**Hand-turned xylophone striking machine**

**Who and why**
- For a collector or small gallery that wants a sounding floor piece visitors can play.
- One finger turns it; a struck xylophone a short way off answers. No electricity.

**What it must do**
- Play a repeating pattern of four clearly different notes, at least 7 notes a second when turned at an easy 60 turns a minute.
- Need no more than 10 N at the fingertip, even when turned slowly.
- Leave room for extra strikes later, to change the tune.

**Setting up**
- Two units, player's station and instrument, with at least 350 mm clear between their bases. They stand loose on a level floor or table and are never lined up exactly.
- They part without tools.
- Set up, everything stays within 1,400 x 500 x 450 mm high, moving parts included.
- 20 kg at most for both units.

**Loads and surroundings**
- The station must not tip under the 10 N playing force.
- The handle and its support take a rough 50 N push down, sideways or backward, with the other hand steadying the base.
- Heated rooms, dry in winter, damp in summer. It must go on striking all year without adjustment.
- No product standard applies.

**Volume and cost**
- One piece; no series is planned.
- Materials, bought parts and outside work: 900 euros at most. No tooling.

**Who makes it**
- A small kinetic-art workshop with wood and metal machines, welding and a plastic printer. Local firms cast, cut and fold sheet, cut gears, plate, powder-coat and mould; dealers supply stock parts.

# The design

**What the brief comes down to**

Seven notes a second at 60 turns a minute is seven strikes per turn of the handle. With four strikes per turn of the striking mechanism, it must turn at least 1.75 times as fast as the hand. The other hard points are a light base that must not tip, two units that are never in line, and wood that moves with the seasons.

**Getting the turn across the gap**

1. *Flexible shaft.* A handle on the instrument itself fails the 350 mm gap. A rigid shaft with two universal joints copes with the angle but needs a sliding joint and leaves a bare bar turning between the units. I take a speedometer cable: 3.3 mm core with 2.6 mm square ends, 7 mm casing, M12 x 1 cap nuts. It is a stock part, which suits the cost limit. The core ends can slide 2.5 mm each way in their sockets as the casing bends.

2. *Step up at the handle.* I estimate 95 N mm at the rotor during a slow strike, still to be tested. Stepping up before the cable means the core carries 95 N mm and not 206.

**Turning the corner in sheet metal**

3. *Slotted wheel.* Cut bevel gears would do it, but they cost more than a laser-cut disc. The wheel is 1.9 mm sheet with 26 slots as teeth, and its handle is bent up from the rim. The pinion has 12 teeth: 26/12 = 2.17, so 60 turns give 130 rotor turns and 8.7 notes a second.

4. *An idler between.* A pinion working straight in the slots would have its shaft at the wheel's height, 279 mm, where the post stands. A 13-tooth idler lifts the shaft to about 304 mm, over the post's top at 289. The pinion sits 10 degrees behind the idler, so its 31 mm guard clears the wheel by 1.2 mm; straight above, it would hit the wheel.

5. *Finger force.* 206 N mm at a 40 mm lever is 5.2 N. With friction in gears and cable I expect up to 7 N.

6. *The 50 N push.* At the top of the wheel it acts 227 mm above the flange: 11.3 N m on an 11.1 mm post is 84 MPa, against 235 for S235. A sideways push halfway along the handle bends the wheel by 750 N mm. If the two webs beside it took all of that, they would see about 280 MPa, so the wheel is S355. Pushed backward at the wheel's outer side, the gear bracket's 13 x 3.04 mm bridge takes 3,900 N mm: 195 MPa, and up to about 210 with twist when pushed a little higher, against 355 for its S355.

**Keeping the station on its feet**

7. *A wide, thick plate.* The stand weighs about 5.5 kg and its feet are centred 113 mm from the middle. With a level push 319 mm up it tips at 5.5 x 9.81 x 113 / 319 = 19 N. A slanting push is worse: its line can pass 319 + 40 = 359 mm from the far feet, and then 5.5 x 9.81 x 113 / 359 = 17 N tips it. A plate 195 mm square, as wide as the striker's, would save 1.5 kg but tip at 10.4 N, and 0.4 N in hand is too little for something that can fall off a table onto a visitor. So this one is 240 mm square. At 6.35 mm, as under the striker, it would tip at 12.7 N, so it is 9.53 mm. A downward push at the wheel's outer side falls 82 mm from the middle, inside the feet.

**Striking without jamming**

8. *Rotor, not hammers.* Four cam-lifted hammers need four pivots, springs and cams. One wooden rotor with four beaters a quarter turn apart has a single axis. Boards of 25.4 mm, a web and two fins, make it. Pilot holes at free stations mark where more beaters can go later.

9. *Beaters that give.* A rigid beater that reaches the key jams on it. Each stem is 100 mm of close-wound spring strand with 8 N wound in: 8 N x 2.5 mm mean radius = 20 N mm before the coils open. A level beater's weight asks about 7, so it stands straight until it strikes. A rubber cord inside stills it before its next blow.

10. *Overlap.* Heads reach 2 mm past the key tops, about twice the seasonal shrinkage I expect. The third reaches 3.5 mm: its ball crown lands 30 mm ahead of the axis, while its key's node lies at 20. With 2 mm it would land at 23, nearly on the node, and sound dull. Socket depth sets the reach, so nothing needs adjusting.

**Keys that ring**

11. *Steel flat bar, 76.2 x 7.94 mm.* Aluminium gives nearly the same pitch but a third of the weight, and these keys lie by their own weight on felt. From f = 1.03 t/L² x √(E/ρ), lengths of 186, 148, 108 and 82 mm ring near 1.2, 1.9, 3.6 and 6.3 kHz. The formula is for slender bars; the shortest key is nearly as wide as it is long, so its figure is rough.

12. *Support at the nodes,* 0.224 of the length from each end. One screw, tight on a nylon spacer, stops the key lifting off; a felt-sleeved pin stops it swivelling. The long keys' front nodes lie beyond the rail, so walnut arms carry them.

**Bearings in a wooden frame**

13. Two self-aligning 108 bearings accept 3 degrees of tilt. The near one is held both ways, its outer ring pushed on a lip by a wave washer; the axle floats 2 mm each way in the far one.

**Making one**

- Timber: sawn from planed stock and drilled; slot and housings routed.
- Sheet: laser cut, bent where needed. The gear bracket's shelf holes are drilled after bending, to hold the gear centres.
- Axles, housings, heads, wheel ring: turned from bar.
- Idler and pinion: acetal, turned and hobbed, quiet against steel.
- Bought: cable, bearings, clips, wave washer, spring strand, rubber cord, fasteners, feet.

**Putting it together**

1. Stake guard and bush into the gear bracket, then thrust washer, wheel and ring.
2. Weld post to flange. Screw plinth and riser together, bolt them to their plate, and add post, gear head, idler and pinion.
3. Screw rail and near post to the frame; fit strap, node arms, felts and keys.
4. Build the rotor with its beaters, housing, near bearing and that bearing's clip. Offer it to the strap; fit wave washer and nose.
5. Slide the far post, with its bearing, onto the other axle. Screw it from below and fit the clip.
6. Bolt on the bed plate, connect the cable, and fit the upright that guides it.

For transport, undo the stand's cap nut by hand.

**Check against the brief**

- Notes: 8.7 a second against 7. Met by ratio; clean sounding of every note is to be tested.
- Four different notes: well apart by calculation, but rough for the short keys. To be tested.
- Finger force: 7 N expected; to be tested.
- Tipping: 17 N by calculation at the worst slant against 10, on an estimated mass. To be tested with a spring balance at the handle, before any visitor plays it.
- 50 N on handle and support: to be tested. Post, bracket and wheel hold by calculation with the push halfway along the handle; at its tip the wheel depends on more than two webs sharing the load, as two alone would see about 580 MPa against 355. Work out the sharing first, or shorten the handle.
- Gap between bases: about 390 mm at the closest, against 350. Met.
- Out of line: drawn 173 mm and 11 degrees off, bridged by the cable; how much further it reaches is to be worked out.
- Space: 1,230 x 456 x 376 mm with the beaters' swing, within 1,400 x 500 x 450. Met.
- Mass: budgeted at 18 kg; the pieces add up to about 17.8, of 20 allowed. Met. A 12 mm bed plate would add 5 kg and break the limit.
- Parting without tools: met, by the fluted cap nut.
- Extra strikes: room is there, with four pilot holes. But each new beater would strike together with a present one: 2 x 5.2 = 10.4 N before friction, over the 10. They need other angles or softer stems.
- All-year striking: to be tested.
- Cost: not costed; to be priced against the 900 euros before ordering. The stock cable, sheet-metal wheel, sawn boards and absence of tooling serve it.

**What I accept or leave open**

- Below about 50 turns a minute a head may rest on its key long enough to mute it, the third first. The buyer must say if that is slow enough.
- Turning back in mid-strike props a stem against its key. This needs a one-way clutch, which isn't in the model yet.
- The slot mesh runs unevenly within each tooth and has backlash.
- If someone holds the rotor while another pushes with 50 N, the acetal teeth reach their bending limit and the slots may dent them. Before release they must be widened, or a slipping clutch added.
- The wheel's bearing is staked shut and cannot be serviced.
- The last beater lands on its key's front edge, which is rounded for that.

design.py (build123d, millimetres) builds the pieces and their assembly, and ends with product, the parts list, where each made piece names the folder of its shop programs. Its other words: bodies: what moves as one, the first standing still; joins: how the copies of a body hold; joints: a tree, each at 0 in the pose drawn; holds_by: the pair that keeps a setting, or hand, or load; flexible: thin and springy; couples: gears, screws, belts and cables; followers: pushed along until they touch; cables: drawn only; order: each copy with the way it comes from, and how far; show: about six seconds of the product at work; flexes: a piece that bends as the hinge; bends: pressed aside as the other moves; in_place: wound, tied or threaded where it sits; yearly: how many are made in a year; spec: the ratings, loads, sizes and flows of such a product. Part 1 of 2:

FILE: design.py
"""A finger turns a slotted wheel, a flexible shaft spins a wooden rotor, and four beaters ring four steel keys."""

import math
from collections import namedtuple

from build123d import *


# ---- Both bases
FOOT_D, FOOT_H, FOOT_INSET = 20, 5, 12
PLATE_T, PLATE_W, PLATE_CORNER, PLATE_CHAMFER = 6.35, 195, 2, 1
BOARD_T, EASE = 25.4, 1  # planed boards, and the radius on their long edges
BOLT_D, BOLT_L, BOLT_HOLE, BOLT_HOLE_WOOD = 8, 45, 9, 10  # the wider hole lets the wood move
BOLT_WASHER_T = 2
BOLT_HEAD_D, BOLT_SINK = 17.9, 18.5  # ISO 10642, sunk in the plate so that only the feet touch the floor
PLATE_Z = FOOT_H + PLATE_T
DECK_Z = PLATE_Z + BOARD_T

# ---- Wood screws: countersunk 5 for the frames, countersunk 4 for the fins, pan head 4.8 and 4.2 for metal on wood
WoodScrew = namedtuple("WoodScrew", "d length clear pilot sink")
LONG_SCREW = WoodScrew(5, 65, 5.5, 3.5, 10.6)
FIN_SCREW = WoodScrew(4, 65, 4.5, 2.7, 8.6)
SHORT_SCREW = WoodScrew(4, 45, 4.5, 2.7, 8.6)
PAN_SCREW = WoodScrew(4.8, 32, 5.5, 3.2, 0)
PLATE_SCREW = WoodScrew(4.8, 50, 5.5, 3.2, 0)
HARDWOOD_SCREW = PAN_SCREW._replace(pilot=3.5)
SMALL_SCREW = WoodScrew(4.2, 25, 4.5, 3, 0)
SUNK, PILOT_SPARE, PAN_WASHER_T = 0.3, 2, 1

# ---- Striker frame
BED_L = 586
FRAME_L, FRAME_W = 488, 146
FRAME_BOLTS = [(x, y) for x in (-222, 222) for y in (-59, 59)]
POST_W, POST_X = 54, 216
NEAR_POST_H, FAR_POST_H = 137, 124
POST_SCREWS = [(-13, -13), (13, 13)]
RAIL_L, RAIL_W, RAIL_T, RAIL_X, RAIL_Y = 358, 98, 23, -7, 11
RAIL_SCREWS = [(-93, 0), (93, 0)]
RAIL_Z = DECK_Z + 2 * RAIL_T
UPRIGHT_H, UPRIGHT_Z, UPRIGHT_SLOT = 171, 104, 8.8
UPRIGHT_X = POST_X + POST_W / 2
PLATE_SCREW_AT = (-10, 46)  # across the upright, and above its foot
UPRIGHT_SCREW_AT = (10, 28)  # under the entry plate
KEEPER_RISE = 7  # a screw across the slot keeps the shaft in it
ENTRY_T, ENTRY_INSET = 1.21, 1
BACK_PLATE_T, BACK_PLATE_H, BACK_PLATE_Z = 3.04, 52, 111  # on the upright's inner face, and above its foot
BACK_PLATE_SCREWS = [(-14, 8), (14, 8)]

# ---- Keys
KEY_W, KEY_T, KEY_PITCH, KEY_FIRST_X = 76.2, 7.94, 93, -145
KEY_LENGTHS, KEY_BACK = (186, 148, 108, 82), 64
KEY_HOLE, KEY_HOLE_BACK, KEY_NOSE = 11, 19, 2  # the front edge is rounded: the last beater lands on it
KEY_WELL_D, KEY_WELL_DEPTH = 19, 5.5  # sinks the screw clear of the beaters; its felt keeps the key off the washer
NODE = 0.224  # a free bar's node, as a share of its length
# A key lies by its own weight on two felt strips at each node. Its screw is tightened on a spacer and only keeps it from lifting off
FELT_T, STRIP_L, STRIP_W, STRIP_OUT = 3, 12, 10, 27
FELT_D, FELT_WASHER_T, SPACER_D, SPACER_BORE, SPACER_L = 18.6, 2, 8, 4.3, 8
# A pin, sleeved with two felt rings, stands in a blind hole at the front node and keeps the key from swivelling
DOWEL_D, DOWEL_L, DOWEL_HOLE = 3, 16, 3.1
SLEEVE_D, KEY_PIN_HOLE, KEY_PIN_DEPTH, KEY_PIN_SINK = 9.1, 9.5, 4, 10.3
# The front nodes of the two long keys lie beyond the rail: an arm, housed in its top, reaches out under each
TONGUES, TONGUE_L, TONGUE_W, TONGUE_T, TONGUE_PAST, TONGUE_STRIP_OUT = 2, 90, 36, 8, 12, 11.5
TONGUE_PLAY, HOUSED_R = 0.2, 5  # the housing runs on past the arm by its corners' radius
KEY_Z = RAIL_Z + FELT_T
KEY_XS = [KEY_FIRST_X + k * KEY_PITCH for k in range(len(KEY_LENGTHS))]
KEY_SCREWS = [(x, KEY_BACK - KEY_HOLE_BACK) for x in KEY_XS]
KEY_WELL_Z = KEY_Z + KEY_T - KEY_WELL_DEPTH
BACK_NODES = [(x, KEY_BACK - NODE * length) for x, length in zip(KEY_XS, KEY_LENGTHS)]
FRONT_NODES = [(x, KEY_BACK - (1 - NODE) * length) for x, length in zip(KEY_XS, KEY_LENGTHS)]
STRIPS = [(x + side * out, y) for nodes, out in ((FRONT_NODES[:TONGUES], TONGUE_STRIP_OUT), (FRONT_NODES[TONGUES:] + BACK_NODES, STRIP_OUT)) for x, y in nodes for side in (-1, 1)]
HOUSING_ENDS = [(x - RAIL_X, y - RAIL_Y - TONGUE_PAST + TONGUE_L + HOUSED_R) for x, y in FRONT_NODES[:TONGUES]]

# ---- Rotor
AXIS_Z, ROTOR_X, ROTOR_ANGLE = 233, 2, 11
ROTOR_L, ROTOR_R = 316, 60
FIN_W = ROTOR_R - BOARD_T / 2
FIN_SCREW_XS = (-74, 8, 105)
BEATER_PITCH, BEATER_FIRST_X = 85, -144
BEATER_XS = [BEATER_FIRST_X + k * BEATER_PITCH for k in range(len(KEY_LENGTHS))]
BEATER_TURNS = (-90, 180, 90, 0)  # back, bottom, front, top: the keys ring from the longest to the shortest
# A head reaches past the top of its key by twice what the wood shrinks in a dry season, and the third further, to land ahead of its key's node
OVERLAPS = (2, 2, 3.5, 2)
REACHES = [AXIS_Z - KEY_Z - KEY_T + overlap for overlap in OVERLAPS]
SPRING_D, SPRING_WIRE, SPRING_L, SPRING_HOLE = 6, 1, 100, 6.1  # coils and seats
SPRING_TENSION = 8  # N wound in: the coils open at 20 N mm, and the level beater's weight asks 7
# A hard rubber cord fills each strand and is glued in at both ends. Opening coils stretch it, and so it stills the stem before the next blow
CORD_D = SPRING_D - 2 * SPRING_WIRE
HEAD_D, HEAD_H, HEAD_DRUM, HEAD_CROWN = 22, 14, 9, 11
HEAD_WALL, HEAD_HOLLOW, HEAD_SEAT = 1, 7.5, 12.5  # a hollow cap of 4.4 g; depths from its rim
# The strand stands on the floor of its socket and the head on the strand's ground end, so the socket's depth sets the reach
SPRING_SEATS = [ROTOR_R + SPRING_L + HEAD_H - HEAD_SEAT - reach for reach in REACHES]
SPARE_D, SPARE_DEPTH = 3, 8  # pilot holes at free stations, where more beaters can go to change the tune

# ---- Rotor bearings: two self-aligning 108, which bear 3 degrees of tilt; the near one is fixed, the far one floats
BEARING_BORE, BEARING_D, BEARING_W, BEARING_LIP = 8, 22, 7, 18
INNER_RING_D, RACE_R, RACE_PLAY, CAGE_W = 12.5, 9, 0.04, 5.6
AXLE_D, AXLE_HOLE, AXLE_SEAT, JOURNAL_END = 9.525, 9.6, 45, 2.4
FIXED_JOURNAL_D, FLOATING_JOURNAL_D, FLOAT, EYE_SEAT_D = 8.005, 7.98, 2, 21.99  # k5 journal, N7 seat, and end float for the woodwork's errors
AXLE_GROOVE, AXLE_CLIP_T, STUB_D = 7.6, 0.8, 6  # DIN 471 8 x 0.8, which goes on over the axle's end
PIN_D, PIN_L, PIN_BACK = 3, 24, 28
HOUSING_D, HOUSING_L, HOUSING_LIP_T, HOUSING_CHAMFER = 44, 13, 2, 1.5
STRAP_T, STRAP_W, STRAP_FOOT, STRAP_ABOVE, STRAP_HOLE = 3.04, 32, 52, 27, 22.3
STRAP_SCREW_XS = (22, 41)  # from the strap's inner face
STRAP_X = POST_X - POST_W / 2
STRAP_Z = DECK_Z + NEAR_POST_H
NEAR_BEARING_X = STRAP_X - HOUSING_L + HOUSING_LIP_T
NOSE_FLANGE_D, NOSE_FLANGE_T, NOSE_SPIGOT_D, NOSE_RECESS = 37, 3, 21.96, 3.5
NOSE_CONE_D, NOSE_CONE_TOP_D, NOSE_CONE_L, NOSE_L, NOSE_RELIEF = 22, 14, 3.5, 19, 2
# Nose and housing clamp the strap alone. A wave washer, 2.06 high when free, holds the outer ring on the lip with 22 to 38 N over the sheet's 8 % of scatter
WAVE_D, WAVE_BORE, WAVE_T, WAVE_H, WAVES = 21.6, 17.8, 0.3, 1.2, 3
NOSE_SPIGOT_L = STRAP_T + HOUSING_L - HOUSING_LIP_T - BEARING_W - WAVE_H
NOSE_SCREW_D, NOSE_SCREW_L, NOSE_SCREW_R, NOSE_SCREW_HOLE = 3, 12, 15.5, 3.4
EYE_X, EYE_L, EYE_FLAT = -208, 12, 21
FAR_BEARING_X = EYE_X - EYE_L / 2 + HOUSING_LIP_T + BEARING_W
STEM_D, STEM_HOLE, STEM_SEAT = 12.7, 12.8, 45
STUD_D, STUD_PITCH, STUD_L, STUD_RELIEF_D, STUD_RELIEF = 6, 1, 9, 4.6, 2
STEM_L = AXIS_Z - EYE_FLAT - DECK_Z - FAR_POST_H + STEM_SEAT

# ---- Flexible shaft: a speedometer cable with M12 x 1 cap nuts and a 2.6 square core
CABLE_THREAD, CABLE_PITCH, CABLE_RELIEF_D, CABLE_BORE = 12, 1, 10.4, 8
CASING_D, CASING_BORE, CASING_START, CASING_HANDLES = 7, 4, 8, (190, 110)
CORE_D, CORE_SQUARE, CORE_OUT = 3.3, 2.6, 9.5
FERRULE_D, FERRULE_L, FERRULE_FLANGE_D, FERRULE_FLANGE_T, FERRULE_PILOT = 8.4, 36, 10.6, 1.5, 2
CAP_D, CAP_L, CAP_THREAD_L, CAP_FLUTES = 19, 16, 10, 12
SOCKET, SOCKET_PILOT, SOCKET_DEPTH, SOCKET_ROOM, SOCKET_GAP = 2.7, 2.8, 9, 11.5, 3  # the core may slide 2.5 each way as the casing bends
NOSE_SEAT_X = STRAP_X + STRAP_T + NOSE_L

# ---- Drive stand
STAND_X, STAND_Y, STAND_ANGLE = 797, -173, -11
STAND_PLATE_T, STAND_PLATE_W = 9.53, 240  # heavy and wide enough to stand against the finger
PAD_D, PAD_H, PAD_INSET = 12, 2, 7  # right at the corners
PLINTH_Z = PAD_H + STAND_PLATE_T
RISER_Z = PLINTH_Z + BOARD_T
PLINTH_W = 156
PLINTH_BOLTS = [(x, y) for x in (-61, 61) for y in (-61, 61)]
RISER_W = 81
RISER_SCREWS = [(-14, -14), (14, 14)]
FLANGE_W, FLANGE_T, FLANGE_CORNER, FLANGE_HOLE = 77, 4.76, 2, 11.4
FLANGE_SCREWS = [(x, y) for x in (-31, 31) for y in (-31, 31)]
FLANGE_Z = RISER_Z + 2 * BOARD_T
MAST_D, MAST_TOP, MAST_FLAT, MAST_FLAT_L, WELD_LEG = 11.112, 289, 3.4, 39, 4

# ---- Gear head: 26 slots drive an idler of 13 teeth, and that a pinion of 12
MODULE, PRESSURE_ANGLE, BACKLASH = 2, 25, 0.2
SLOTS, IDLER_TEETH, PINION_TEETH = 26, 13, 12  # idler and pinion
WHEEL_X, WHEEL_Z, WHEEL_D, WHEEL_T, WHEEL_BORE = 42, 279, 76, 1.9, 33
SLOT_R0, SLOT_R1, SLOT_WEB, SLOT_CORNER = 25, 33, 2.8, 0.6
ARM_L, ARM_ROOT_W, ARM_TIP_W, ARM_ROOT_L = 32, 11, 5, 8
SLOT_ROUND, WHEEL_BACK = 1, -12.4  # the webs are rounded behind, and stand so near the idler's axis that its flanks bear on the rounds alone
THRUST_D, THRUST_BORE, THRUST_T, WHEEL_PLAY = 44, 33.2, 1.21, 0.35
LEG_Y = WHEEL_BACK + WHEEL_PLAY / 2 + THRUST_T
RING_D, RING_T, RING_JOURNAL_D, RING_BORE, RING_SPIGOT_D, RING_RIM_D = 46, 2, 32.9, 13, 15.6, 17.6
RING_JOURNAL_L = THRUST_T + WHEEL_T + WHEEL_PLAY
DISH_D, DISH_FLOOR_D, DISH_FLOOR_T, DISH_BLEND, RING_BLEND = 30, 23, 1.2, 3, 1.5
RIM_T, STAKE_PLAY, RIM_PLAY = 0.8, 0.2, 0.35  # staked rims
BRACKET_T, BRIDGE_TOP, BRIDGE_BOTTOM, SHELF_HALF, SHELF_END_R = 3.04, -14, -27, 4.8, 9
SHELF_SCREW_D, SHELF_SCREW_L, SHELF_SCREW_DROP, SHELF_SCREW_HOLE = 4, 10, 21, 4.3
# The idler runs on a hollow pin, which is piloted in the bracket and carries the clamp of its screw on a wide shoulder
SHOULDER_D, SHOULDER_L, IDLER_PILOT_D, IDLER_PILOT_L, IDLER_PILOT_HOLE = 7.9, 10, 5.95, 2.6, 6
IDLER_PIN_BORE, IDLER_HEAD_D, IDLER_HEAD_T, IDLER_SCREW_L = 4.2, 11, 1.5, 20
MESH_ANGLE = 10  # the pinion stands behind the idler by this much, clear of the wheel
CENTRES = MODULE * (IDLER_TEETH + PINION_TEETH) / 2
PINION_Y, PINION_RISE = CENTRES * math.sin(math.radians(MESH_ANGLE)), CENTRES * math.cos(math.radians(MESH_ANGLE))
IDLER_PHASE = -90  # a tooth stands in the slot beside the arm
PINION_PHASE = (180 - (IDLER_PHASE + MESH_ANGLE - 180) * IDLER_TEETH) / PINION_TEETH - MESH_ANGLE
SHELF_X = MAST_FLAT + BRACKET_T
END_PLAY = 0.1
TEETH_W, GEAR_HUB_D, IDLER_BORE = 3.5, 12, 8
IDLER_X, IDLER_L = SHELF_X + END_PLAY, SHOULDER_L - 2 * END_PLAY
TEETH_X = IDLER_X + IDLER_L - TEETH_W
GUARD_D, GUARD_L, GUARD_WALL, GUARD_CUT, GUARD_BLEND = 31, 15, 1, 10.8, 3
BUSH_L, BUSH_THREAD_L, BUSH_COLLAR_D, BUSH_COLLAR_T, BUSH_SPIGOT_D = 20.5, 11, 14, 2, 9
BUSH_BORE, BUSH_STEP, BUSH_RIM_D, BUSH_RIM_BORE = 6, 10, 12, 7
# The bush's hexagon sits in bracket and guard: it takes the cap nut's torque, and keeps the guard's opening on the idler
BUSH_HEX, BUSH_HEX_L, BUSH_HEX_BLANK, HEX_HOLE, HEX_PILOT = 9.2, 3.8, 10.8, 9.3, 9.4
BUSH_SEAT_X = MAST_FLAT - BUSH_L
PINION_X = SHELF_X + GUARD_WALL + RIM_T + RIM_PLAY
PINION_L = TEETH_X + TEETH_W - PINION_X
SEAT_SQUARE, PINION_SQUARE, PINION_PILOT = 4, 4.05, 4.2
SPINDLE_D, SPINDLE_HEAD_D, SPINDLE_END_D, SPINDLE_END_L = 5.95, 7.5, 4, 2.2
SPINDLE_GROOVE, SPINDLE_CLIP_T = 3.2, 0.6  # DIN 6799 3.2
SPINDLE_X = BUSH_SEAT_X + SOCKET_GAP
SPINDLE_HEAD_L = BUSH_STEP - SOCKET_GAP - END_PLAY
SPINDLE_SEAT_Z = PINION_X - SPINDLE_X
SPINDLE_CLIP_Z = SPINDLE_SEAT_Z + PINION_L
LEAD, CLIP_PLAY = 0.4, 0.1  # lead-in chamfers; a clip's groove is wider than the clip

# ---- Drilled holes: mouth, direction, drill, depth, countersink, tap and its depth
Drilling = namedtuple("Drilling", "at along d depth sink tap tap_depth", defaults=(0, 0, 0))
UP, DOWN, RIGHT, LEFT, BACK, FRONT = (0, 0, 1), (0, 0, -1), (1, 0, 0), (-1, 0, 0), (0, 1, 0), (0, -1, 0)
THROUGH = 2  # a through hole runs on by this much


def clearance(screw, at, along, thickness):
    return Drilling(at, along, screw.clear, thickness + THROUGH, screw.sink)


def pilot(screw, at, along, passed):
    """The pilot hole for what is left of a screw that has passed so much."""
    return Drilling(at, along, screw.pilot, screw.length - passed + PILOT_SPARE)


def pilot_through(screw, at, along, thickness):
    return Drilling(at, along, screw.pilot, thickness + THROUGH)


FRAME_SCREWS = [(side * POST_X + x, y) for side in (1, -1) for x, y in POST_SCREWS] + [(RAIL_X + x, RAIL_Y + y) for x, y in RAIL_SCREWS]
FRAME_HOLES = [Drilling((x, y, 0), UP, BOLT_HOLE_WOOD, BOARD_T + THROUGH) for x, y in FRAME_BOLTS] + [clearance(LONG_SCREW, (x, y, 0), UP, BOARD_T) for x, y in FRAME_SCREWS]
PLINTH_HOLES = [Drilling((x, y, 0), UP, BOLT_HOLE_WOOD, BOARD_T + THROUGH) for x, y in PLINTH_BOLTS] + [clearance(LONG_SCREW, (x, y, 0), UP, BOARD_T) for x, y in RISER_SCREWS]
RISER_HOLES = [pilot_through(LONG_SCREW, (x, y, 0), UP, BOARD_T) for x, y in RISER_SCREWS] + [pilot_through(HARDWOOD_SCREW, (x, y, 0), UP, BOARD_T) for x, y in FLANGE_SCREWS]
RAIL_BASE_HOLES = [clearance(LONG_SCREW._replace(sink=0), (x, y, 0), UP, RAIL_T) for x, y in RAIL_SCREWS]
RAIL_TOP_HOLES = [
    *[pilot(LONG_SCREW, (x, y, 0), UP, BOARD_T + RAIL_T) for x, y in RAIL_SCREWS],
    *[pilot(SMALL_SCREW, (x - RAIL_X, y - RAIL_Y, RAIL_T), DOWN, SPACER_L + PAN_WASHER_T) for x, y in KEY_SCREWS],
    *[Drilling((x - RAIL_X, y - RAIL_Y, RAIL_T), DOWN, DOWEL_HOLE, TONGUE_T) for x, y in FRONT_NODES[TONGUES:]]]
TONGUE_HOLES = [Drilling((0, 0, TONGUE_T), DOWN, DOWEL_HOLE, TONGUE_T + THROUGH)]
POST_FOOT_HOLES = [pilot(LONG_SCREW, (x, y, 0), UP, BOARD_T) for x, y in POST_SCREWS]
NEAR_POST_HOLES = POST_FOOT_HOLES + [
    *[pilot(PAN_SCREW, (x - POST_W / 2, 0, NEAR_POST_H), DOWN, STRAP_T + PAN_WASHER_T) for x in STRAP_SCREW_XS],
    pilot(PLATE_SCREW, (POST_W / 2, PLATE_SCREW_AT[0], UPRIGHT_Z - DECK_Z + PLATE_SCREW_AT[1]), LEFT, BOARD_T + ENTRY_T),
    pilot(SHORT_SCREW, (POST_W / 2, UPRIGHT_SCREW_AT[0], UPRIGHT_Z - DECK_Z + UPRIGHT_SCREW_AT[1]), LEFT, BOARD_T)]
FAR_POST_HOLES = POST_FOOT_HOLES + [Drilling((EYE_X + POST_X, 0, FAR_POST_H), DOWN, STEM_HOLE, STEM_SEAT)]
KEEPER_AT = (BOARD_T / 2, -POST_W / 2, AXIS_Z - UPRIGHT_Z + KEEPER_RISE)
UPRIGHT_HOLES = [
    clearance(PLATE_SCREW, (BOARD_T, *PLATE_SCREW_AT), LEFT, BOARD_T),
    clearance(SHORT_SCREW, (BOARD_T, *UPRIGHT_SCREW_AT), LEFT, BOARD_T),
    *[pilot_through(SMALL_SCREW, (0, y, BACK_PLATE_Z + z), RIGHT, BOARD_T) for y, z in BACK_PLATE_SCREWS],
    clearance(SHORT_SCREW, KEEPER_AT, BACK, (POST_W - UPRIGHT_SLOT) / 2),
    pilot(SHORT_SCREW, (KEEPER_AT[0], UPRIGHT_SLOT / 2, KEEPER_AT[2]), BACK, (POST_W + UPRIGHT_SLOT) / 2)]
WEB_HOLES = [
    *[Drilling((side * ROTOR_L / 2, 0, 0), (-side, 0, 0), AXLE_HOLE, AXLE_SEAT) for side in (1, -1)],
    *[Drilling((side * (ROTOR_L / 2 - PIN_BACK), -BOARD_T / 2, 0), BACK, PIN_D, BOARD_T + THROUGH) for side in (1, -1)],
    *[pilot_through(FIN_SCREW, (side * x, -BOARD_T / 2, 0), BACK, BOARD_T) for side in (1, -1) for x in FIN_SCREW_XS],
    *[Drilling((x, 0, ROTOR_R), DOWN, SPARE_D, SPARE_DEPTH) for x in BEATER_XS[:3]],
    Drilling((BEATER_XS[1], 0, -ROTOR_R), UP, SPRING_HOLE, SPRING_SEATS[1]),
    Drilling((BEATER_XS[3], 0, ROTOR_R), DOWN, SPRING_HOLE, SPRING_SEATS[3])]
FIN_HOLES = [clearance(FIN_SCREW, (x, -FIN_W, 0), BACK, FIN_W) for x in FIN_SCREW_XS]
FRONT_FIN_HOLES = FIN_HOLES + [Drilling((BEATER_XS[2], -FIN_W, 0), BACK, SPRING_HOLE, SPRING_SEATS[2]), Drilling((BEATER_XS[0], -FIN_W, 0), BACK, SPARE_D, SPARE_DEPTH)]
BACK_FIN_HOLES = FIN_HOLES + [Drilling((-BEATER_XS[0], -FIN_W, 0), BACK, SPRING_HOLE, SPRING_SEATS[0])]
HOUSING_HOLES = [Drilling((side * NOSE_SCREW_R, 0, HOUSING_L), DOWN, 2.5, HOUSING_L + THROUGH, 0, NOSE_SCREW_D, HOUSING_L + 1) for side in (1, -1)]
NOSE_HOLES = [Drilling((side * NOSE_SCREW_R, 0, NOSE_FLANGE_T), DOWN, NOSE_SCREW_HOLE, NOSE_FLANGE_T + THROUGH) for side in (1, -1)]
DRIVE_AXLE_L = NEAR_BEARING_X - ROTOR_X - ROTOR_L / 2 + AXLE_SEAT  # from the shoulder to the inner end
IDLE_AXLE_L = ROTOR_X - ROTOR_L / 2 - FAR_BEARING_X - FLOAT + AXLE_SEAT
IDLE_JOURNAL_L = BEARING_W + 2 * FLOAT
DRIVE_STUB_END = NOSE_SEAT_X - SOCKET_GAP - NEAR_BEARING_X
MAST_L = MAST_TOP - FLANGE_Z
MAST_TAP_ZS = (WHEEL_Z - FLANGE_Z, WHEEL_Z - SHELF_SCREW_DROP - FLANGE_Z)


def plate_holes(bolts, thickness):
    return [Drilling((x, y, 0), UP, BOLT_HOLE, thickness + THROUGH, BOLT_SINK) for x, y in bolts]


def key_holes(length):
    return [Drilling((0, -(1 - NODE) * length, 0), UP, KEY_PIN_HOLE, KEY_PIN_DEPTH, KEY_PIN_SINK)]


def axle_holes(shank):
    return [Drilling((0, -AXLE_D / 2, AXLE_SEAT - PIN_BACK - shank), BACK, PIN_D, AXLE_D + THROUGH)]


# ---- Features that many pieces share
ON_BASE = (Align.CENTER, Align.CENTER, Align.MIN)
UNDER_TOP = (Align.CENTER, Align.CENTER, Align.MAX)
DRILL_POINT = math.tan(math.radians(90 - 118 / 2))


def drill(holes):
    """Cuts the holes, with the drill's point, into the part that is being built."""
    for hole in holes:
        r = (hole.tap or hole.d) / 2
        with Locations(Plane(origin=hole.at, z_dir=hole.along)):
            Cylinder(r, hole.tap_depth or hole.depth, align=ON_BASE, mode=Mode.SUBTRACT)
            if hole.sink:
                Cone(hole.sink / 2, 0, hole.sink / 2, align=ON_BASE, mode=Mode.SUBTRACT)
            if not hole.tap:
                with Locations((0, 0, hole.depth)):
                    Cone(r, 0, r * DRILL_POINT, align=ON_BASE, mode=Mode.SUBTRACT)


def half_section(points):
    """A turned piece's half section from (radius, z); a third number is the radius of the arc that ends there."""
    with BuildSketch(Plane.XZ) as section:
        with BuildLine():
            for a, b in zip(points, points[1:] + points[:1]):
                RadiusArc(a[:2], b[:2], b[2]) if len(b) > 2 else Line(a[:2], b)
        make_face()
    return section.sketch


def bar_section(plane, width, height, edge=EASE):
    with BuildSketch(plane) as section:
        RectangleRounded(width, height, edge)
    return section.sketch


def bend_section(outside, y, t):
    """A bend up from the sheet on z = 0, inner radius t, to a flange whose outer face lies at x = outside."""
    with BuildSketch(Plane.XZ.offset(-y)) as section:
        with Locations((outside - 2 * t, 2 * t)):
            Circle(2 * t)
            Circle(t, mode=Mode.SUBTRACT)
            Rectangle(2 * t, 2 * t, align=(Align.MIN, Align.MAX), mode=Mode.INTERSECT)
    return section.sketch


def polar(radius, angle):
    return radius * math.cos(angle), radius * math.sin(angle)


def gear_section(teeth, z):
    """Involute teeth, the first on +x."""
    pitch, alpha = MODULE * teeth / 2, math.radians(PRESSURE_ANGLE)
    base, root, tip = pitch * math.cos(alpha), pitch - 1.25 * MODULE, pitch + MODULE

    def half(radius):
        roll = math.acos(min(1, base / radius))
        return (math.pi * MODULE / 2 - BACKLASH) / (2 * pitch) + math.tan(alpha) - alpha - math.tan(roll) + roll

    radii = [base + (tip - base) * (k / 6) ** 1.5 for k in range(7)]
    with BuildSketch(Plane.XY.offset(z)) as section:
        with BuildLine():
            for k in range(teeth):
                middle, step = 2 * math.pi * k / teeth, 2 * math.pi / teeth
                for side in (-1, 1):
                    Line(polar(root, middle + side * half(base)), polar(base, middle + side * half(base)))
                    Spline([polar(r, middle + side * half(r)) for r in radii])
                ThreePointArc(polar(tip, middle - half(tip)), polar(tip, middle), polar(tip, middle + half(tip)))
                ThreePointArc(polar(root, middle + half(base)), polar(root, middle + step / 2), polar(root, middle + step - half(base)))
        make_face()
    return section.sketch


def core_socket(mouth, along):
    """The square socket for the core's 2.6 end, with chip room behind it."""
    drill([Drilling((0, 0, mouth), along, SOCKET_PILOT, SOCKET_ROOM)])
    with Locations(Plane(origin=(0, 0, mouth), x_dir=RIGHT, z_dir=along)):
        Box(SOCKET, SOCKET, SOCKET_DEPTH, align=ON_BASE, mode=Mode.SUBTRACT)


def hex_hole(turn):
    """The broached seat of the bush's hexagon, with what is left of its pilot hole."""
    with BuildSketch() as hole:
        RegularPolygon(HEX_HOLE / 2, 6, major_radius=False, rotation=turn)
        Circle(HEX_PILOT / 2)
    return hole.sketch


def floor_plate(length, width, thickness, bolts):
    with BuildPart() as plate:
        with BuildSketch():
            RectangleRounded(length, width, PLATE_CORNER)
        extrude(amount=thickness)
        chamfer(plate.edges().group_by(Axis.Z)[-1], PLATE_CHAMFER)
        drill(plate_holes(bolts, thickness))
    return plate.part


def board(length, width, thickness, holes):
    """A board lying on z = 0, its grain along x."""
    with BuildPart() as wood:
        extrude(bar_section(Plane.YZ.shift_origin((0, 0, thickness / 2)), width, thickness), length / 2, both=True)
        drill(holes)
    return wood.part


def post(height, holes):
    with BuildPart() as wood:
        extrude(bar_section(Plane.XY, POST_W, POST_W), height)
        drill(holes)
    return wood.part


def fin(holes):
    with BuildPart() as wood:
        extrude(bar_section(Plane.YZ.shift_origin((0, -FIN_W / 2, 0)), FIN_W, BOARD_T), ROTOR_L / 2, both=True)
        drill(holes)
    return wood.part


def key(length):
    with BuildPart() as bar:
        extrude(bar_section(Plane.XZ.shift_origin((0, 0, KEY_T / 2)), KEY_W, KEY_T), length)
        with Locations((0, -KEY_HOLE_BACK, KEY_T)):
            CounterBoreHole(KEY_HOLE / 2, KEY_WELL_D / 2, KEY_WELL_DEPTH)
        with BuildSketch(Plane.YZ):
            with Locations((KEY_NOSE - length, KEY_T - KEY_NOSE)):
                Rectangle(KEY_NOSE, KEY_NOSE, align=(Align.MAX, Align.MIN))
                Circle(KEY_NOSE, mode=Mode.SUBTRACT)
        extrude(amount=KEY_W, both=True, mode=Mode.SUBTRACT)
        drill(key_holes(length))
    return bar.part


def ring(outside, bore, height):
    with BuildPart() as disc:
        Cylinder(outside / 2, height, align=ON_BASE)
        Hole(bore / 2)
    return disc.part


def axle(shank, journal_d, journal_l, stub_end=0):
    """Shoulder at z = 0, then the bearing's journal and the clip's groove."""
    r, j, tip = AXLE_D / 2, journal_d / 2, journal_l + JOURNAL_END
    end = [(STUB_D / 2, tip), (STUB_D / 2, stub_end - LEAD), (STUB_D / 2 - LEAD, stub_end), (0, stub_end)] if stub_end else [(j - LEAD, tip), (0, tip)]
    with BuildPart() as shaft:
        revolve(half_section([(0, -shank), (r - LEAD, -shank), (r, LEAD - shank), (r, 0), (j, 0), (j, tip - LEAD), *end]), Axis.Z)
        with BuildSketch(Plane.XY.offset(journal_l)):
            Circle(r)
            Circle(AXLE_GROOVE / 2, mode=Mode.SUBTRACT)
        extrude(amount=AXLE_CLIP_T + CLIP_PLAY, mode=Mode.SUBTRACT)
        drill(axle_holes(shank))
        if stub_end:
            core_socket(stub_end, DOWN)
    return shaft.part


# ---- Striker unit
def make_bed_plate():
    return floor_plate(BED_L, PLATE_W, PLATE_T, FRAME_BOLTS)


def make_frame():
    return board(FRAME_L, FRAME_W, BOARD_T, FRAME_HOLES)


def make_rail_base():
    return board(RAIL_L, RAIL_W, RAIL_T, RAIL_BASE_HOLES)


def make_rail_top():
    with BuildPart() as rail:
        add(board(RAIL_L, RAIL_W, RAIL_T, RAIL_TOP_HOLES))
        with BuildSketch(Plane.XY.offset(RAIL_T)):
            with Locations(*HOUSING_ENDS):
                RectangleRounded(TONGUE_W + TONGUE_PLAY, RAIL_W, HOUSED_R, align=(Align.CENTER, Align.MAX))
        extrude(amount=-TONGUE_T, mode=Mode.SUBTRACT)
    return rail.part


def make_node_arm():
    """Its grain runs along y, and the key's node lies over the origin."""
    with BuildPart() as arm:
        extrude(bar_section(Plane.XZ.offset(TONGUE_PAST).shift_origin((0, -TONGUE_PAST, TONGUE_T / 2)), TONGUE_W, TONGUE_T), -TONGUE_L)
        drill(TONGUE_HOLES)
    return arm.part


def make_near_post():
    return post(NEAR_POST_H, NEAR_POST_HOLES)


def make_far_post():
    return post(FAR_POST_H, FAR_POST_HOLES)


def make_upright():
    with BuildPart() as upright:
        extrude(bar_section(Plane.XY.shift_origin((BOARD_T / 2, 0, 0)), BOARD_T, POST_W), UPRIGHT_H)
        with BuildSketch(Plane.YZ):
            SlotCenterPoint((0, UPRIGHT_H), (0, AXIS_Z - UPRIGHT_Z), UPRIGHT_SLOT)
        extrude(amount=BOARD_T, mode=Mode.SUBTRACT)
        drill(UPRIGHT_HOLES)
    return upright.part


def make_entry_plate():
    with BuildPart() as plate:
        with BuildSketch():
            with Locations((0, UPRIGHT_H / 2)):
                RectangleRounded(POST_W - 2 * ENTRY_INSET, UPRIGHT_H - 2 * ENTRY_INSET, ENTRY_INSET)
            SlotCenterPoint((0, UPRIGHT_H), (0, AXIS_Z - UPRIGHT_Z), UPRIGHT_SLOT, mode=Mode.SUBTRACT)
            with Locations(PLATE_SCREW_AT):
                Circle(PLATE_SCREW.clear / 2, mode=Mode.SUBTRACT)
        extrude(amount=ENTRY_T)
    return plate.part


def make_back_plate():
    with BuildPart() as plate:
        with BuildSketch():
            RectangleRounded(POST_W - 2 * ENTRY_INSET, BACK_PLATE_H, ENTRY_INSET, align=(Align.CENTER, Align.MIN))
            SlotCenterPoint((0, BACK_PLATE_H), (0, AXIS_Z - UPRIGHT_Z - BACK_PLATE_Z), UPRIGHT_SLOT, mode=Mode.SUBTRACT)
            with Locations(*BACK_PLATE_SCREWS):
                Circle(SMALL_SCREW.clear / 2, mode=Mode.SUBTRACT)
        extrude(amount=BACK_PLATE_T)
    return plate.part


def make_key_one():
    return key(KEY_LENGTHS[0])


def make_key_two():
    return key(KEY_LENGTHS[1])


def make_key_three():
    return key(KEY_LENGTHS[2])


def make_key_four():
    return key(KEY_LENGTHS[3])


def make_felt_strip():
    with BuildPart() as strip:
        with BuildSketch():
            RectangleRounded(STRIP_L, STRIP_W, EASE)
        extrude(amount=FELT_T)
    return strip.part


def make_felt_washer():
    return ring(FELT_D, SPACER_D, FELT_WASHER_T)


def make_felt_ring():
    return ring(SLEEVE_D, DOWEL_HOLE, FELT_T)


def make_rotor_web():
    with BuildPart() as web:
        extrude(bar_section(Plane.YZ, BOARD_T, 2 * ROTOR_R), ROTOR_L / 2, both=True)
        drill(WEB_HOLES)
    return web.part


def make_front_fin():
    return fin(FRONT_FIN_HOLES)


def make_back_fin():
    return fin(BACK_FIN_HOLES)


def make_drive_axle():
    return axle(DRIVE_AXLE_L, FIXED_JOURNAL_D, BEARING_W, DRIVE_STUB_END)


def make_idle_axle():
    return axle(IDLE_AXLE_L, FLOATING_JOURNAL_D, IDLE_JOURNAL_L)


def make_beater_head():
    """A hollow drum with a ball crown, which rolls on the key as the stem gives way. The stem ends on the flat floor of a socket in the crown."""
    r, edge, socket = HEAD_D / 2, 2 * LEAD, SPRING_HOLE / 2
    crown = math.sqrt(HEAD_CROWN**2 - (HEAD_CROWN - HEAD_H + HEAD_DRUM) ** 2)
    with BuildPart() as head:
        revolve(half_section([(0, 0), (r - LEAD, 0), (r, LEAD), (r, HEAD_DRUM - edge), (r - edge, HEAD_DRUM), (crown, HEAD_DRUM), (0, HEAD_H, -HEAD_CROWN)]), Axis.Z)
        Cylinder(r - HEAD_WALL, HEAD_HOLLOW, align=ON_BASE, mode=Mode.SUBTRACT)
        Cylinder(socket, HEAD_SEAT, align=ON_BASE, mode=Mode.SUBTRACT)
        with Locations((0, 0, HEAD_HOLLOW)):
            Cone(socket + LEAD, socket, LEAD, align=ON_BASE, mode=Mode.SUBTRACT)
    return head.part


def make_bearing_strap():
    """Its inner face lies at x = 0, the foot toward -x."""
    height = AXIS_Z - STRAP_Z
    with BuildPart() as strap:
        with BuildSketch() as foot:
            with Locations((-2 * STRAP_T, 0)):
                Rectangle(STRAP_FOOT - 2 * STRAP_T, STRAP_W, align=(Align.MAX, Align.CENTER))
            fillet(foot.vertices().group_by(Axis.X)[0], PLATE_CORNER)
            with Locations(*[(-x, 0) for x in STRAP_SCREW_XS]):
                Circle(PAN_SCREW.clear / 2, mode=Mode.SUBTRACT)
        extrude(amount=STRAP_T)
        extrude(bend_section(0, 0, STRAP_T), STRAP_W / 2, both=True)
        with BuildSketch(Plane.YZ) as leg:
            with Locations((0, 2 * STRAP_T)):
                Rectangle(STRAP_W, height + STRAP_ABOVE - 2 * STRAP_T, align=(Align.CENTER, Align.MIN))
            fillet(leg.vertices().group_by(Axis.Y)[-1], PLATE_CORNER)
            with Locations((0, height)):
                Circle(STRAP_HOLE / 2, mode=Mode.SUBTRACT)
                with GridLocations(0, 2 * NOSE_SCREW_R, 1, 2):
                    Circle(NOSE_SCREW_HOLE / 2, mode=Mode.SUBTRACT)
        extrude(amount=-STRAP_T)
    return strap.part


def bearing_cup(length, seat_d, mouth_chamfer):
    """The half section of a seat for a 108 bearing, its lip on z = 0."""
    r, seat, lip = HOUSING_D / 2, seat_d / 2, BEARING_LIP / 2
    return [(lip, 0), (r - HOUSING_CHAMFER, 0), (r, HOUSING_CHAMFER), (r, length - mouth_chamfer), (r - mouth_chamfer, length),
            (seat + LEAD, length), (seat, length - LEAD), (seat, HOUSING_LIP_T), (lip, HOUSING_LIP_T)]


def make_bearing_housing():
    with BuildPart() as housing:
        revolve(half_section(bearing_cup(HOUSING_L, BEARING_D, LEAD)), Axis.Z)
        drill(HOUSING_HOLES)
    return housing.part


def make_cable_nose():
    """Closes the near bearing and takes the cable's M12 x 1 cap nut."""
    spigot, flange, thread, cone_top = NOSE_SPIGOT_D / 2, NOSE_FLANGE_D / 2, CABLE_THREAD / 2, NOSE_FLANGE_T + NOSE_CONE_L
    with BuildPart() as nose:
        revolve(half_section([(BEARING_LIP / 2, -NOSE_SPIGOT_L), (spigot - LEAD, -NOSE_SPIGOT_L), (spigot, LEAD - NOSE_SPIGOT_L), (spigot, 0), (flange, 0),
                              (flange, NOSE_FLANGE_T - LEAD), (flange - LEAD, NOSE_FLANGE_T), (NOSE_CONE_D / 2, NOSE_FLANGE_T), (NOSE_CONE_TOP_D / 2, cone_top),
                              (CABLE_RELIEF_D / 2, cone_top), (CABLE_RELIEF_D / 2, cone_top + NOSE_RELIEF), (thread, cone_top + NOSE_RELIEF),
                              (thread, NOSE_L - 2 * LEAD), (thread - 2 * LEAD, NOSE_L), (CABLE_BORE / 2, NOSE_L),
                              (CABLE_BORE / 2, NOSE_RECESS - NOSE_SPIGOT_L), (BEARING_LIP / 2, NOSE_RECESS - NOSE_SPIGOT_L)]), Axis.Z)
        drill(NOSE_HOLES)
    return nose.part


def make_bearing_eye():
    with BuildPart() as eye:
        revolve(half_section(bearing_cup(EYE_L, EYE_SEAT_D, HOUSING_CHAMFER)), Axis.Z)
        split(bisect_by=Plane.YZ.offset(EYE_FLAT), keep=Keep.BOTTOM)
        with Locations((EYE_FLAT, 0, EYE_L / 2)):
            Cylinder(STUD_D / 2, EYE_FLAT - BEARING_LIP / 2, rotation=(0, -90, 0), align=ON_BASE, mode=Mode.SUBTRACT)
    return eye.part


def make_eye_stem():
    r, stud = STEM_D / 2, STUD_D / 2
    with BuildPart() as stem:
        revolve(half_section([(0, -STEM_L), (r - LEAD, -STEM_L), (r, LEAD - STEM_L), (r, 0), (STUD_RELIEF_D / 2, 0), (STUD_RELIEF_D / 2, STUD_RELIEF),
                              (stud, STUD_RELIEF), (stud, STUD_L - 2 * LEAD), (stud - 2 * LEAD, STUD_L), (0, STUD_L)]), Axis.Z)
    return stem.part


# ---- Drive stand
def make_stand_plate():
    return floor_plate(STAND_PLATE_W, STAND_PLATE_W, STAND_PLATE_T, PLINTH_BOLTS)


def make_plinth():
    return board(PLINTH_W, PLINTH_W, BOARD_T, PLINTH_HOLES)


def make_riser_layer():
    return board(RISER_W, RISER_W, BOARD_T, RISER_HOLES)


def make_mast_flange():
    with BuildPart() as flange:
        with BuildSketch():
            RectangleRounded(FLANGE_W, FLANGE_W, FLANGE_CORNER)
            Circle(FLANGE_HOLE / 2, mode=Mode.SUBTRACT)
            with Locations(*FLANGE_SCREWS):
                Circle(PAN_SCREW.clear / 2, mode=Mode.SUBTRACT)
        extrude(amount=FLANGE_T)
    return flange.part


def make_mast():
    with BuildPart() as mast:
        Cylinder(MAST_D / 2, MAST_L, align=ON_BASE)
        with Locations((MAST_FLAT, 0, MAST_L)):
            Box(MAST_D, MAST_D, MAST_FLAT_L, align=(Align.MIN, Align.CENTER, Align.MAX), mode=Mode.SUBTRACT)
        with BuildSketch(Plane.YZ):
            with Locations(*[(0, z) for z in MAST_TAP_ZS]):
                Circle(SHELF_SCREW_D / 2)
        extrude(amount=MAST_D, both=True, mode=Mode.SUBTRACT)
    return mast.part


def make_gear_bracket():
    """The leg lies on z = 0 about the wheel's axis; a bridge below the idler leads to the shelf."""
    outside, hub, mast = WHEEL_X - MAST_FLAT, THRUST_D / 2, -LEG_Y
    bend_x, bush = outside - 2 * BRACKET_T, (PINION_RISE, mast + PINION_Y)
    with BuildPart() as bracket:
        with BuildSketch():
            Circle(hub)
            Polygon((0, -hub), (hub, BRIDGE_BOTTOM), (bend_x, BRIDGE_BOTTOM), (bend_x, BRIDGE_TOP), (0, BRIDGE_TOP), align=None)
            Circle((RING_SPIGOT_D + STAKE_PLAY) / 2, mode=Mode.SUBTRACT)
        extrude(amount=BRACKET_T)
        extrude(bend_section(outside, BRIDGE_TOP, BRACKET_T), BRIDGE_TOP - BRIDGE_BOTTOM)
        with BuildSketch(Plane.YZ.offset(outside)):
            Polygon((BRIDGE_BOTTOM, 2 * BRACKET_T), (BRIDGE_TOP, 2 * BRACKET_T), (BRIDGE_TOP, mast - SHELF_HALF), (bush[0], mast - SHELF_HALF),
                    (bush[0], bush[1] + SHELF_END_R), (BRIDGE_BOTTOM, bush[1] + SHELF_END_R), align=None)
            with Locations(bush):
                Circle(SHELF_END_R)
                add(hex_hole(MESH_ANGLE), mode=Mode.SUBTRACT)
            with Locations((0, mast)):
                Circle(IDLER_PILOT_HOLE / 2, mode=Mode.SUBTRACT)
            with Locations((-SHELF_SCREW_DROP, mast)):
                Circle(SHELF_SCREW_HOLE / 2, mode=Mode.SUBTRACT)
        extrude(amount=-BRACKET_T)
    return bracket.part


def make_slotted_wheel(bore=WHEEL_BORE, rounded=True):
    """The slots are the teeth; the arm, bent up from the rim, is the finger crank."""
    r, outside = WHEEL_D / 2, WHEEL_D / 2 + 2 * WHEEL_T
    with BuildSketch() as slot:
        Circle(SLOT_R1)
        Circle(SLOT_R0, mode=Mode.SUBTRACT)
        half = math.pi / SLOTS
        apex = SLOT_WEB / 2 / math.sin(half)
        Polygon((apex, 0), (r, -(r - apex) * math.tan(half)), (r, (r - apex) * math.tan(half)), align=None, mode=Mode.INTERSECT)
        fillet(slot.vertices(), SLOT_CORNER)
    with BuildPart() as wheel:
        with BuildSketch():
            Circle(r)
            Rectangle(r, ARM_ROOT_W, align=(Align.MIN, Align.CENTER))
            Circle(bore / 2, mode=Mode.SUBTRACT)
            with PolarLocations(0, SLOTS):
                add(slot.sketch, mode=Mode.SUBTRACT)
        extrude(amount=WHEEL_T)
        if rounded:
            slots = wheel.faces().sort_by(Axis.Z)[0].inner_wires().sort_by(SortBy.LENGTH)[:SLOTS]
            fillet(slots.edges(), SLOT_ROUND)
        extrude(bend_section(outside, 0, WHEEL_T), ARM_ROOT_W / 2, both=True)
        with BuildSketch(Plane.YZ.offset(outside)) as arm:
            side = [(ARM_ROOT_W / 2, 2 * WHEEL_T), (ARM_ROOT_W / 2, ARM_ROOT_L), (ARM_TIP_W / 2, ARM_L)]
            Polygon(*side, *[(-y, z) for y, z in reversed(side)], align=None)
            fillet(arm.vertices().group_by(Axis.Y)[-1], EASE)
        extrude(amount=-WHEEL_T)
    return wheel.part


def make_thrust_washer():
    return ring(THRUST_D, THRUST_BORE, THRUST_T)


def staked_tail(spigot, bore, rim, z, staked):
    """A hollow spigot's end from z: the rim as it is staked over."""
    if staked:
        return [(spigot / 2, z), (rim / 2, z), (rim / 2, z + RIM_T), (bore / 2, z + RIM_T)]
    end = z + round(RIM_T * (rim**2 - bore**2) / (spigot**2 - bore**2), 1)
    return [(spigot / 2, end), (bore / 2, end)]


def make_wheel_ring(staked=True):
    r, back, front = RING_D / 2, -RING_JOURNAL_L, -RING_JOURNAL_L - RING_T
    with BuildPart() as dished:
        revolve(half_section([(RING_BORE / 2, -DISH_FLOOR_T), (DISH_FLOOR_D / 2, -DISH_FLOOR_T), (DISH_D / 2, front), (r, front), (r, back),
                              (RING_JOURNAL_D / 2, back), (RING_JOURNAL_D / 2, -LEAD), (RING_JOURNAL_D / 2 - LEAD, 0), (RING_SPIGOT_D / 2, 0),
                              *staked_tail(RING_SPIGOT_D, RING_BORE, RING_RIM_D, BRACKET_T, staked)]), Axis.Z)
        for k, blend in ((0, DISH_BLEND), (-1, RING_BLEND)):  # the front face's inner and outer edge
            fillet(dished.faces().sort_by(Axis.Z)[0].edges().sort_by(SortBy.RADIUS)[k], blend)
    return dished.part


def make_cable_bush(staked=True, flats=True):
    """Carries the spindle and takes the cable's M12 x 1 cap nut."""
    thread, neck, grip = CABLE_THREAD / 2, BUSH_THREAD_L - BUSH_L, BRACKET_T + GUARD_WALL
    with BuildPart() as bush:
        revolve(half_section([(CABLE_BORE / 2, -BUSH_L), (thread - 2 * LEAD, -BUSH_L), (thread, 2 * LEAD - BUSH_L), (thread, neck), (CABLE_RELIEF_D / 2, neck),
                              (CABLE_RELIEF_D / 2, -BUSH_COLLAR_T), (BUSH_COLLAR_D / 2, -BUSH_COLLAR_T), (BUSH_COLLAR_D / 2, 0),
                              (BUSH_HEX_BLANK / 2, 0), (BUSH_HEX_BLANK / 2, BUSH_HEX_L), (BUSH_SPIGOT_D / 2, BUSH_HEX_L),
                              *staked_tail(BUSH_SPIGOT_D, BUSH_RIM_BORE, BUSH_RIM_D, grip, staked), (BUSH_RIM_BORE / 2, grip - GUARD_WALL), (BUSH_BORE / 2, grip - GUARD_WALL),
                              (BUSH_BORE / 2, BUSH_STEP - BUSH_L), (CABLE_BORE / 2, BUSH_STEP - BUSH_L)]), Axis.Z)
        if flats:
            with BuildSketch():
                Circle(BUSH_COLLAR_D / 2)
                RegularPolygon(BUSH_HEX / 2, 6, major_radius=False, mode=Mode.SUBTRACT)
            extrude(amount=BUSH_HEX_L, mode=Mode.SUBTRACT)
    return bush.part


def make_pinion_guard():
    with BuildPart() as guard:
        Cylinder(GUARD_D / 2, GUARD_L, align=ON_BASE)
        fillet(guard.edges().group_by(Axis.Z)[0], GUARD_BLEND)
        with Locations((0, 0, GUARD_L)):
            Hole(GUARD_D / 2 - GUARD_WALL, GUARD_L - GUARD_WALL)
        fillet(guard.edges().filter_by(GeomType.CIRCLE).filter_by_position(Axis.Z, GUARD_WALL / 2, 1.5 * GUARD_WALL).sort_by(SortBy.LENGTH)[-1], GUARD_BLEND - GUARD_WALL)
        extrude(hex_hole(0), GUARD_WALL, mode=Mode.SUBTRACT)
        split(bisect_by=Plane.YZ.offset(GUARD_CUT), keep=Keep.BOTTOM)  # lets the idler in
    return guard.part

def make_spindle(squared=True):
    head, r, tip, end = SPINDLE_HEAD_D / 2, SPINDLE_D / 2, SPINDLE_END_D / 2, SPINDLE_CLIP_Z + SPINDLE_END_L
    groove = SPINDLE_CLIP_Z + SPINDLE_CLIP_T + CLIP_PLAY
    with BuildPart() as spindle:
        revolve(half_section([(0, 0), (head - LEAD, 0), (head, LEAD), (head, SPINDLE_HEAD_L), (r, SPINDLE_HEAD_L), (r, SPINDLE_CLIP_Z), (SPINDLE_GROOVE / 2, SPINDLE_CLIP_Z),
                              (SPINDLE_GROOVE / 2, groove), (tip, groove), (tip, end - LEAD), (tip - LEAD, end), (0, end)]), Axis.Z)
        if squared:
            with BuildSketch(Plane.XY.offset(SPINDLE_SEAT_Z)):
                Circle(head)
                Rectangle(SEAT_SQUARE, SEAT_SQUARE, mode=Mode.SUBTRACT)
            extrude(amount=PINION_L, mode=Mode.SUBTRACT)
            core_socket(0, UP)
    return spindle.part


def make_pinion():
    with BuildPart() as pinion:
        Cylinder(GEAR_HUB_D / 2, PINION_L, align=ON_BASE)
        extrude(gear_section(PINION_TEETH, TEETH_X - PINION_X), TEETH_W, dir=UP)
        with BuildSketch():
            Rectangle(PINION_SQUARE, PINION_SQUARE)
            Circle(PINION_PILOT / 2)
        extrude(amount=PINION_L, mode=Mode.SUBTRACT)
    return pinion.part


def make_idler():
    with BuildPart() as idler:
        Cylinder(GEAR_HUB_D / 2, IDLER_L, align=ON_BASE)
        extrude(gear_section(IDLER_TEETH, TEETH_X - IDLER_X), TEETH_W, dir=UP)
        Hole(IDLER_BORE / 2)
    return idler.part


def make_idler_pin():
    """Its shoulder stands on the bracket at z = 0; its head leaves the idler end play."""
    spigot, r, head, top = IDLER_PILOT_D / 2, SHOULDER_D / 2, IDLER_HEAD_D / 2, SHOULDER_L + IDLER_HEAD_T
    with BuildPart() as pin:
        revolve(half_section([(0, -IDLER_PILOT_L), (spigot - LEAD, -IDLER_PILOT_L), (spigot, LEAD - IDLER_PILOT_L), (spigot, 0), (r, 0), (r, SHOULDER_L),
                              (head, SHOULDER_L), (head, top - LEAD), (head - LEAD, top), (0, top)]), Axis.Z)
        Hole(IDLER_PIN_BORE / 2)
    return pin.part


# ---- Where the units and their axes stand
ALONG_X, AGAINST_X, FLIP = Rot(0, 90, 0), Rot(0, -90, 0), Rot(180, 0, 0)
STAND = Location((STAND_X, STAND_Y, 0), (0, 0, STAND_ANGLE))
ROTOR = Location((0, 0, AXIS_Z), (ROTOR_ANGLE, 0, 0))
WEB = ROTOR * Pos(ROTOR_X, 0, 0)
FINS = [WEB * Rot(0, 0, turn) * Pos(0, -BOARD_T / 2, 0) for turn in (0, 180)]
BEATERS = [WEB * Pos(x, 0, 0) * Rot(turn, 0, 0) for x, turn in zip(BEATER_XS, BEATER_TURNS)]
NEAR_BEARING = ROTOR * Pos(NEAR_BEARING_X, 0, 0) * ALONG_X
FAR_BEARING = ROTOR * Pos(FAR_BEARING_X, 0, 0) * AGAINST_X
NOSE = Pos(STRAP_X + STRAP_T, 0, AXIS_Z) * ALONG_X
UPRIGHT = Pos(UPRIGHT_X, 0, UPRIGHT_Z)
BACK_PLATE = UPRIGHT * Location(Plane(origin=(0, 0, BACK_PLATE_Z), x_dir=FRONT, z_dir=LEFT))
LEG = STAND * Location(Plane(origin=(WHEEL_X, LEG_Y, WHEEL_Z), x_dir=LEFT, z_dir=BACK))
WHEEL = STAND * Location(Plane(origin=(WHEEL_X, WHEEL_BACK, WHEEL_Z), x_dir=LEFT, z_dir=FRONT))
IDLER_AXIS = STAND * Pos(0, 0, WHEEL_Z) * ALONG_X
PINION_AXIS = STAND * Pos(0, PINION_Y, WHEEL_Z + PINION_RISE) * ALONG_X
BUSH = PINION_AXIS * Rot(0, 0, -MESH_ANGLE)
PINION = PINION_AXIS * Rot(0, 0, PINION_PHASE)
CABLE_ENDS = [ROTOR * Pos(NOSE_SEAT_X, 0, 0) * ALONG_X, PINION * Pos(0, 0, BUSH_SEAT_X) * FLIP]


def spot(place, z=0):
    return (place * Pos(0, 0, z)).position


def way(place, length=1):
    return place.z_axis.direction * length


def shaft_path():
    """Straight through the upright and the far ferrule, with an easy S between."""
    near, far = CABLE_ENDS
    a, b = spot(near, UPRIGHT_X + BOARD_T + ENTRY_T - NOSE_SEAT_X), spot(far, FERRULE_L)
    with BuildLine() as path:
        Line(spot(near, CASING_START), a)
        Bezier(a, a + way(near, CASING_HANDLES[0]), b + way(far, CASING_HANDLES[1]), b)
        Line(b, spot(far, CASING_START))
    return path.wire()


# ---- Bought parts
def make_beater_spring():
    """A length of extension spring strand: its coils lie closed and hold the head out straight, and open only at the key."""
    return ring(SPRING_D, SPRING_D - 2 * SPRING_WIRE, SPRING_L)


def make_damper_cord():
    with BuildPart() as cord:
        Cylinder(CORD_D / 2, SPRING_L, align=ON_BASE)
    return cord.part


def make_dowel():
    with BuildPart() as dowel:
        Cylinder(DOWEL_D / 2, DOWEL_L, align=ON_BASE)
        chamfer(dowel.edges().filter_by(GeomType.CIRCLE), 0.3)
    return dowel.part


def make_weld_bead():
    r = MAST_D / 2
    with BuildPart() as bead:
        revolve(half_section([(r, 0), (r + WELD_LEG, 0), (r, WELD_LEG, -2 * WELD_LEG)]), Axis.Z)
    return bead.part


def make_casing():
    with BuildPart() as casing:
        with BuildSketch(Plane(CABLE_ENDS[0]).offset(CASING_START)):
            Circle(CASING_D / 2)
            Circle(CASING_BORE / 2, mode=Mode.SUBTRACT)
        sweep(path=shaft_path())
    return casing.part


def make_ferrule():
    pilot_r, flange, r = CABLE_BORE / 2 - 0.05, FERRULE_FLANGE_D / 2, FERRULE_D / 2
    with BuildPart() as ferrule:
        revolve(half_section([(CASING_BORE / 2, -FERRULE_PILOT), (pilot_r - LEAD, -FERRULE_PILOT), (pilot_r, LEAD - FERRULE_PILOT), (pilot_r, 0), (flange, 0), (flange, FERRULE_FLANGE_T),
                              (r, FERRULE_FLANGE_T), (r, FERRULE_L), (CASING_D / 2, FERRULE_L), (CASING_D / 2, CASING_START), (CASING_BORE / 2, CASING_START)]), Axis.Z)
    return ferrule.part


def make_cap_nut():
    with BuildPart() as nut:
        with Locations((0, 0, -CAP_THREAD_L)):
            Cylinder(CAP_D / 2, CAP_L, align=ON_BASE)
            fillet(nut.edges().group_by(Axis.Z)[-1], 2)
            with PolarLocations(CAP_D / 2 + 0.6, CAP_FLUTES):
                Cylinder(1.4, CAP_L, align=ON_BASE, mode=Mode.SUBTRACT)
            Cylinder(CABLE_THREAD / 2, CAP_THREAD_L + FERRULE_FLANGE_T, align=ON_BASE, mode=Mode.SUBTRACT)
        Hole(FERRULE_D / 2 + 0.1)
    return nut.part


def make_core_end():
    with BuildPart() as end:
        with Locations((0, 0, -CORE_OUT)):
            Box(CORE_SQUARE, CORE_SQUARE, CORE_OUT, align=ON_BASE)
        chamfer(end.edges().group_by(Axis.Z)[0], LEAD)
        Cylinder(CORE_D / 2, CASING_START, align=ON_BASE)
    return end.part


def cross_recess(top, d):
    with Locations((0, 0, top)):
        for turn in (0, 90):
            Box(d, d / 4.5, d / 2.5, rotation=(0, 0, turn), align=UNDER_TOP, mode=Mode.SUBTRACT)


def hex_socket(top, flats, depth):
    with BuildSketch(Plane.XY.offset(top - depth)) as socket:
        RegularPolygon(flats / 2, 6, major_radius=False)
    return socket.sketch


def make_wood_screw(screw):
    d, length = screw.d, screw.length
    with BuildPart() as part:
        revolve(half_section([(0, -length), (0.04 * d, -length), (d / 2, 1.2 * d - length), (d / 2, -d / 2), (d, 0), (0, 0)]), Axis.Z)
        cross_recess(0, d)
    return part.part


def make_pan_screw(d, length, head, height, point):
    with BuildPart() as part:
        revolve(half_section([(0, -length), (d / 2 - point / 2, -length), (d / 2, point - length), (d / 2, 0), (head / 2, 0), (head / 2, height), (0, height)]), Axis.Z)
        fillet(part.edges().filter_by(GeomType.CIRCLE).group_by(Axis.Z)[-1], 0.5 * height)
        cross_recess(height, d)
    return part.part


def make_tapping_screw(screw):
    return make_pan_screw(screw.d, screw.length, 1.9 * screw.d, 0.83 * screw.d, 0.8 * screw.d)


def make_bolt():
    with BuildPart() as bolt:
        revolve(half_section([(0, -BOLT_L), (3.2, -BOLT_L), (BOLT_D / 2, 0.8 - BOLT_L), (BOLT_D / 2, (BOLT_D - BOLT_HEAD_D) / 2), (BOLT_HEAD_D / 2, 0), (0, 0)]), Axis.Z)
        extrude(hex_socket(0, 5, 3), 3, mode=Mode.SUBTRACT)
    return bolt.part


def make_nut():
    with BuildPart() as nut:
        revolve(half_section([(BOLT_D / 2, 0), (6.4, 0), (7.6, 0.8), (7.6, 6), (6.4, 6.8), (BOLT_D / 2, 6.8)]), Axis.Z)
        extrude(hex_socket(6.8, 13, 6.8), 6.8, mode=Mode.INTERSECT)
    return nut.part


def wave(radius):
    rise, turns = (WAVE_H - WAVE_T) / 2, [math.radians(10 * k) for k in range(36)]
    return Edge.make_spline([(*polar(radius, turn), rise + rise * math.cos(WAVES * turn)) for turn in turns], periodic=True)


def make_wave_washer():
    """For a 22 bore, at its working height."""
    with BuildPart() as washer:
        extrude(Face.make_surface_from_curves(wave(WAVE_BORE / 2), wave(WAVE_D / 2)), WAVE_T, dir=UP)
    return washer.part
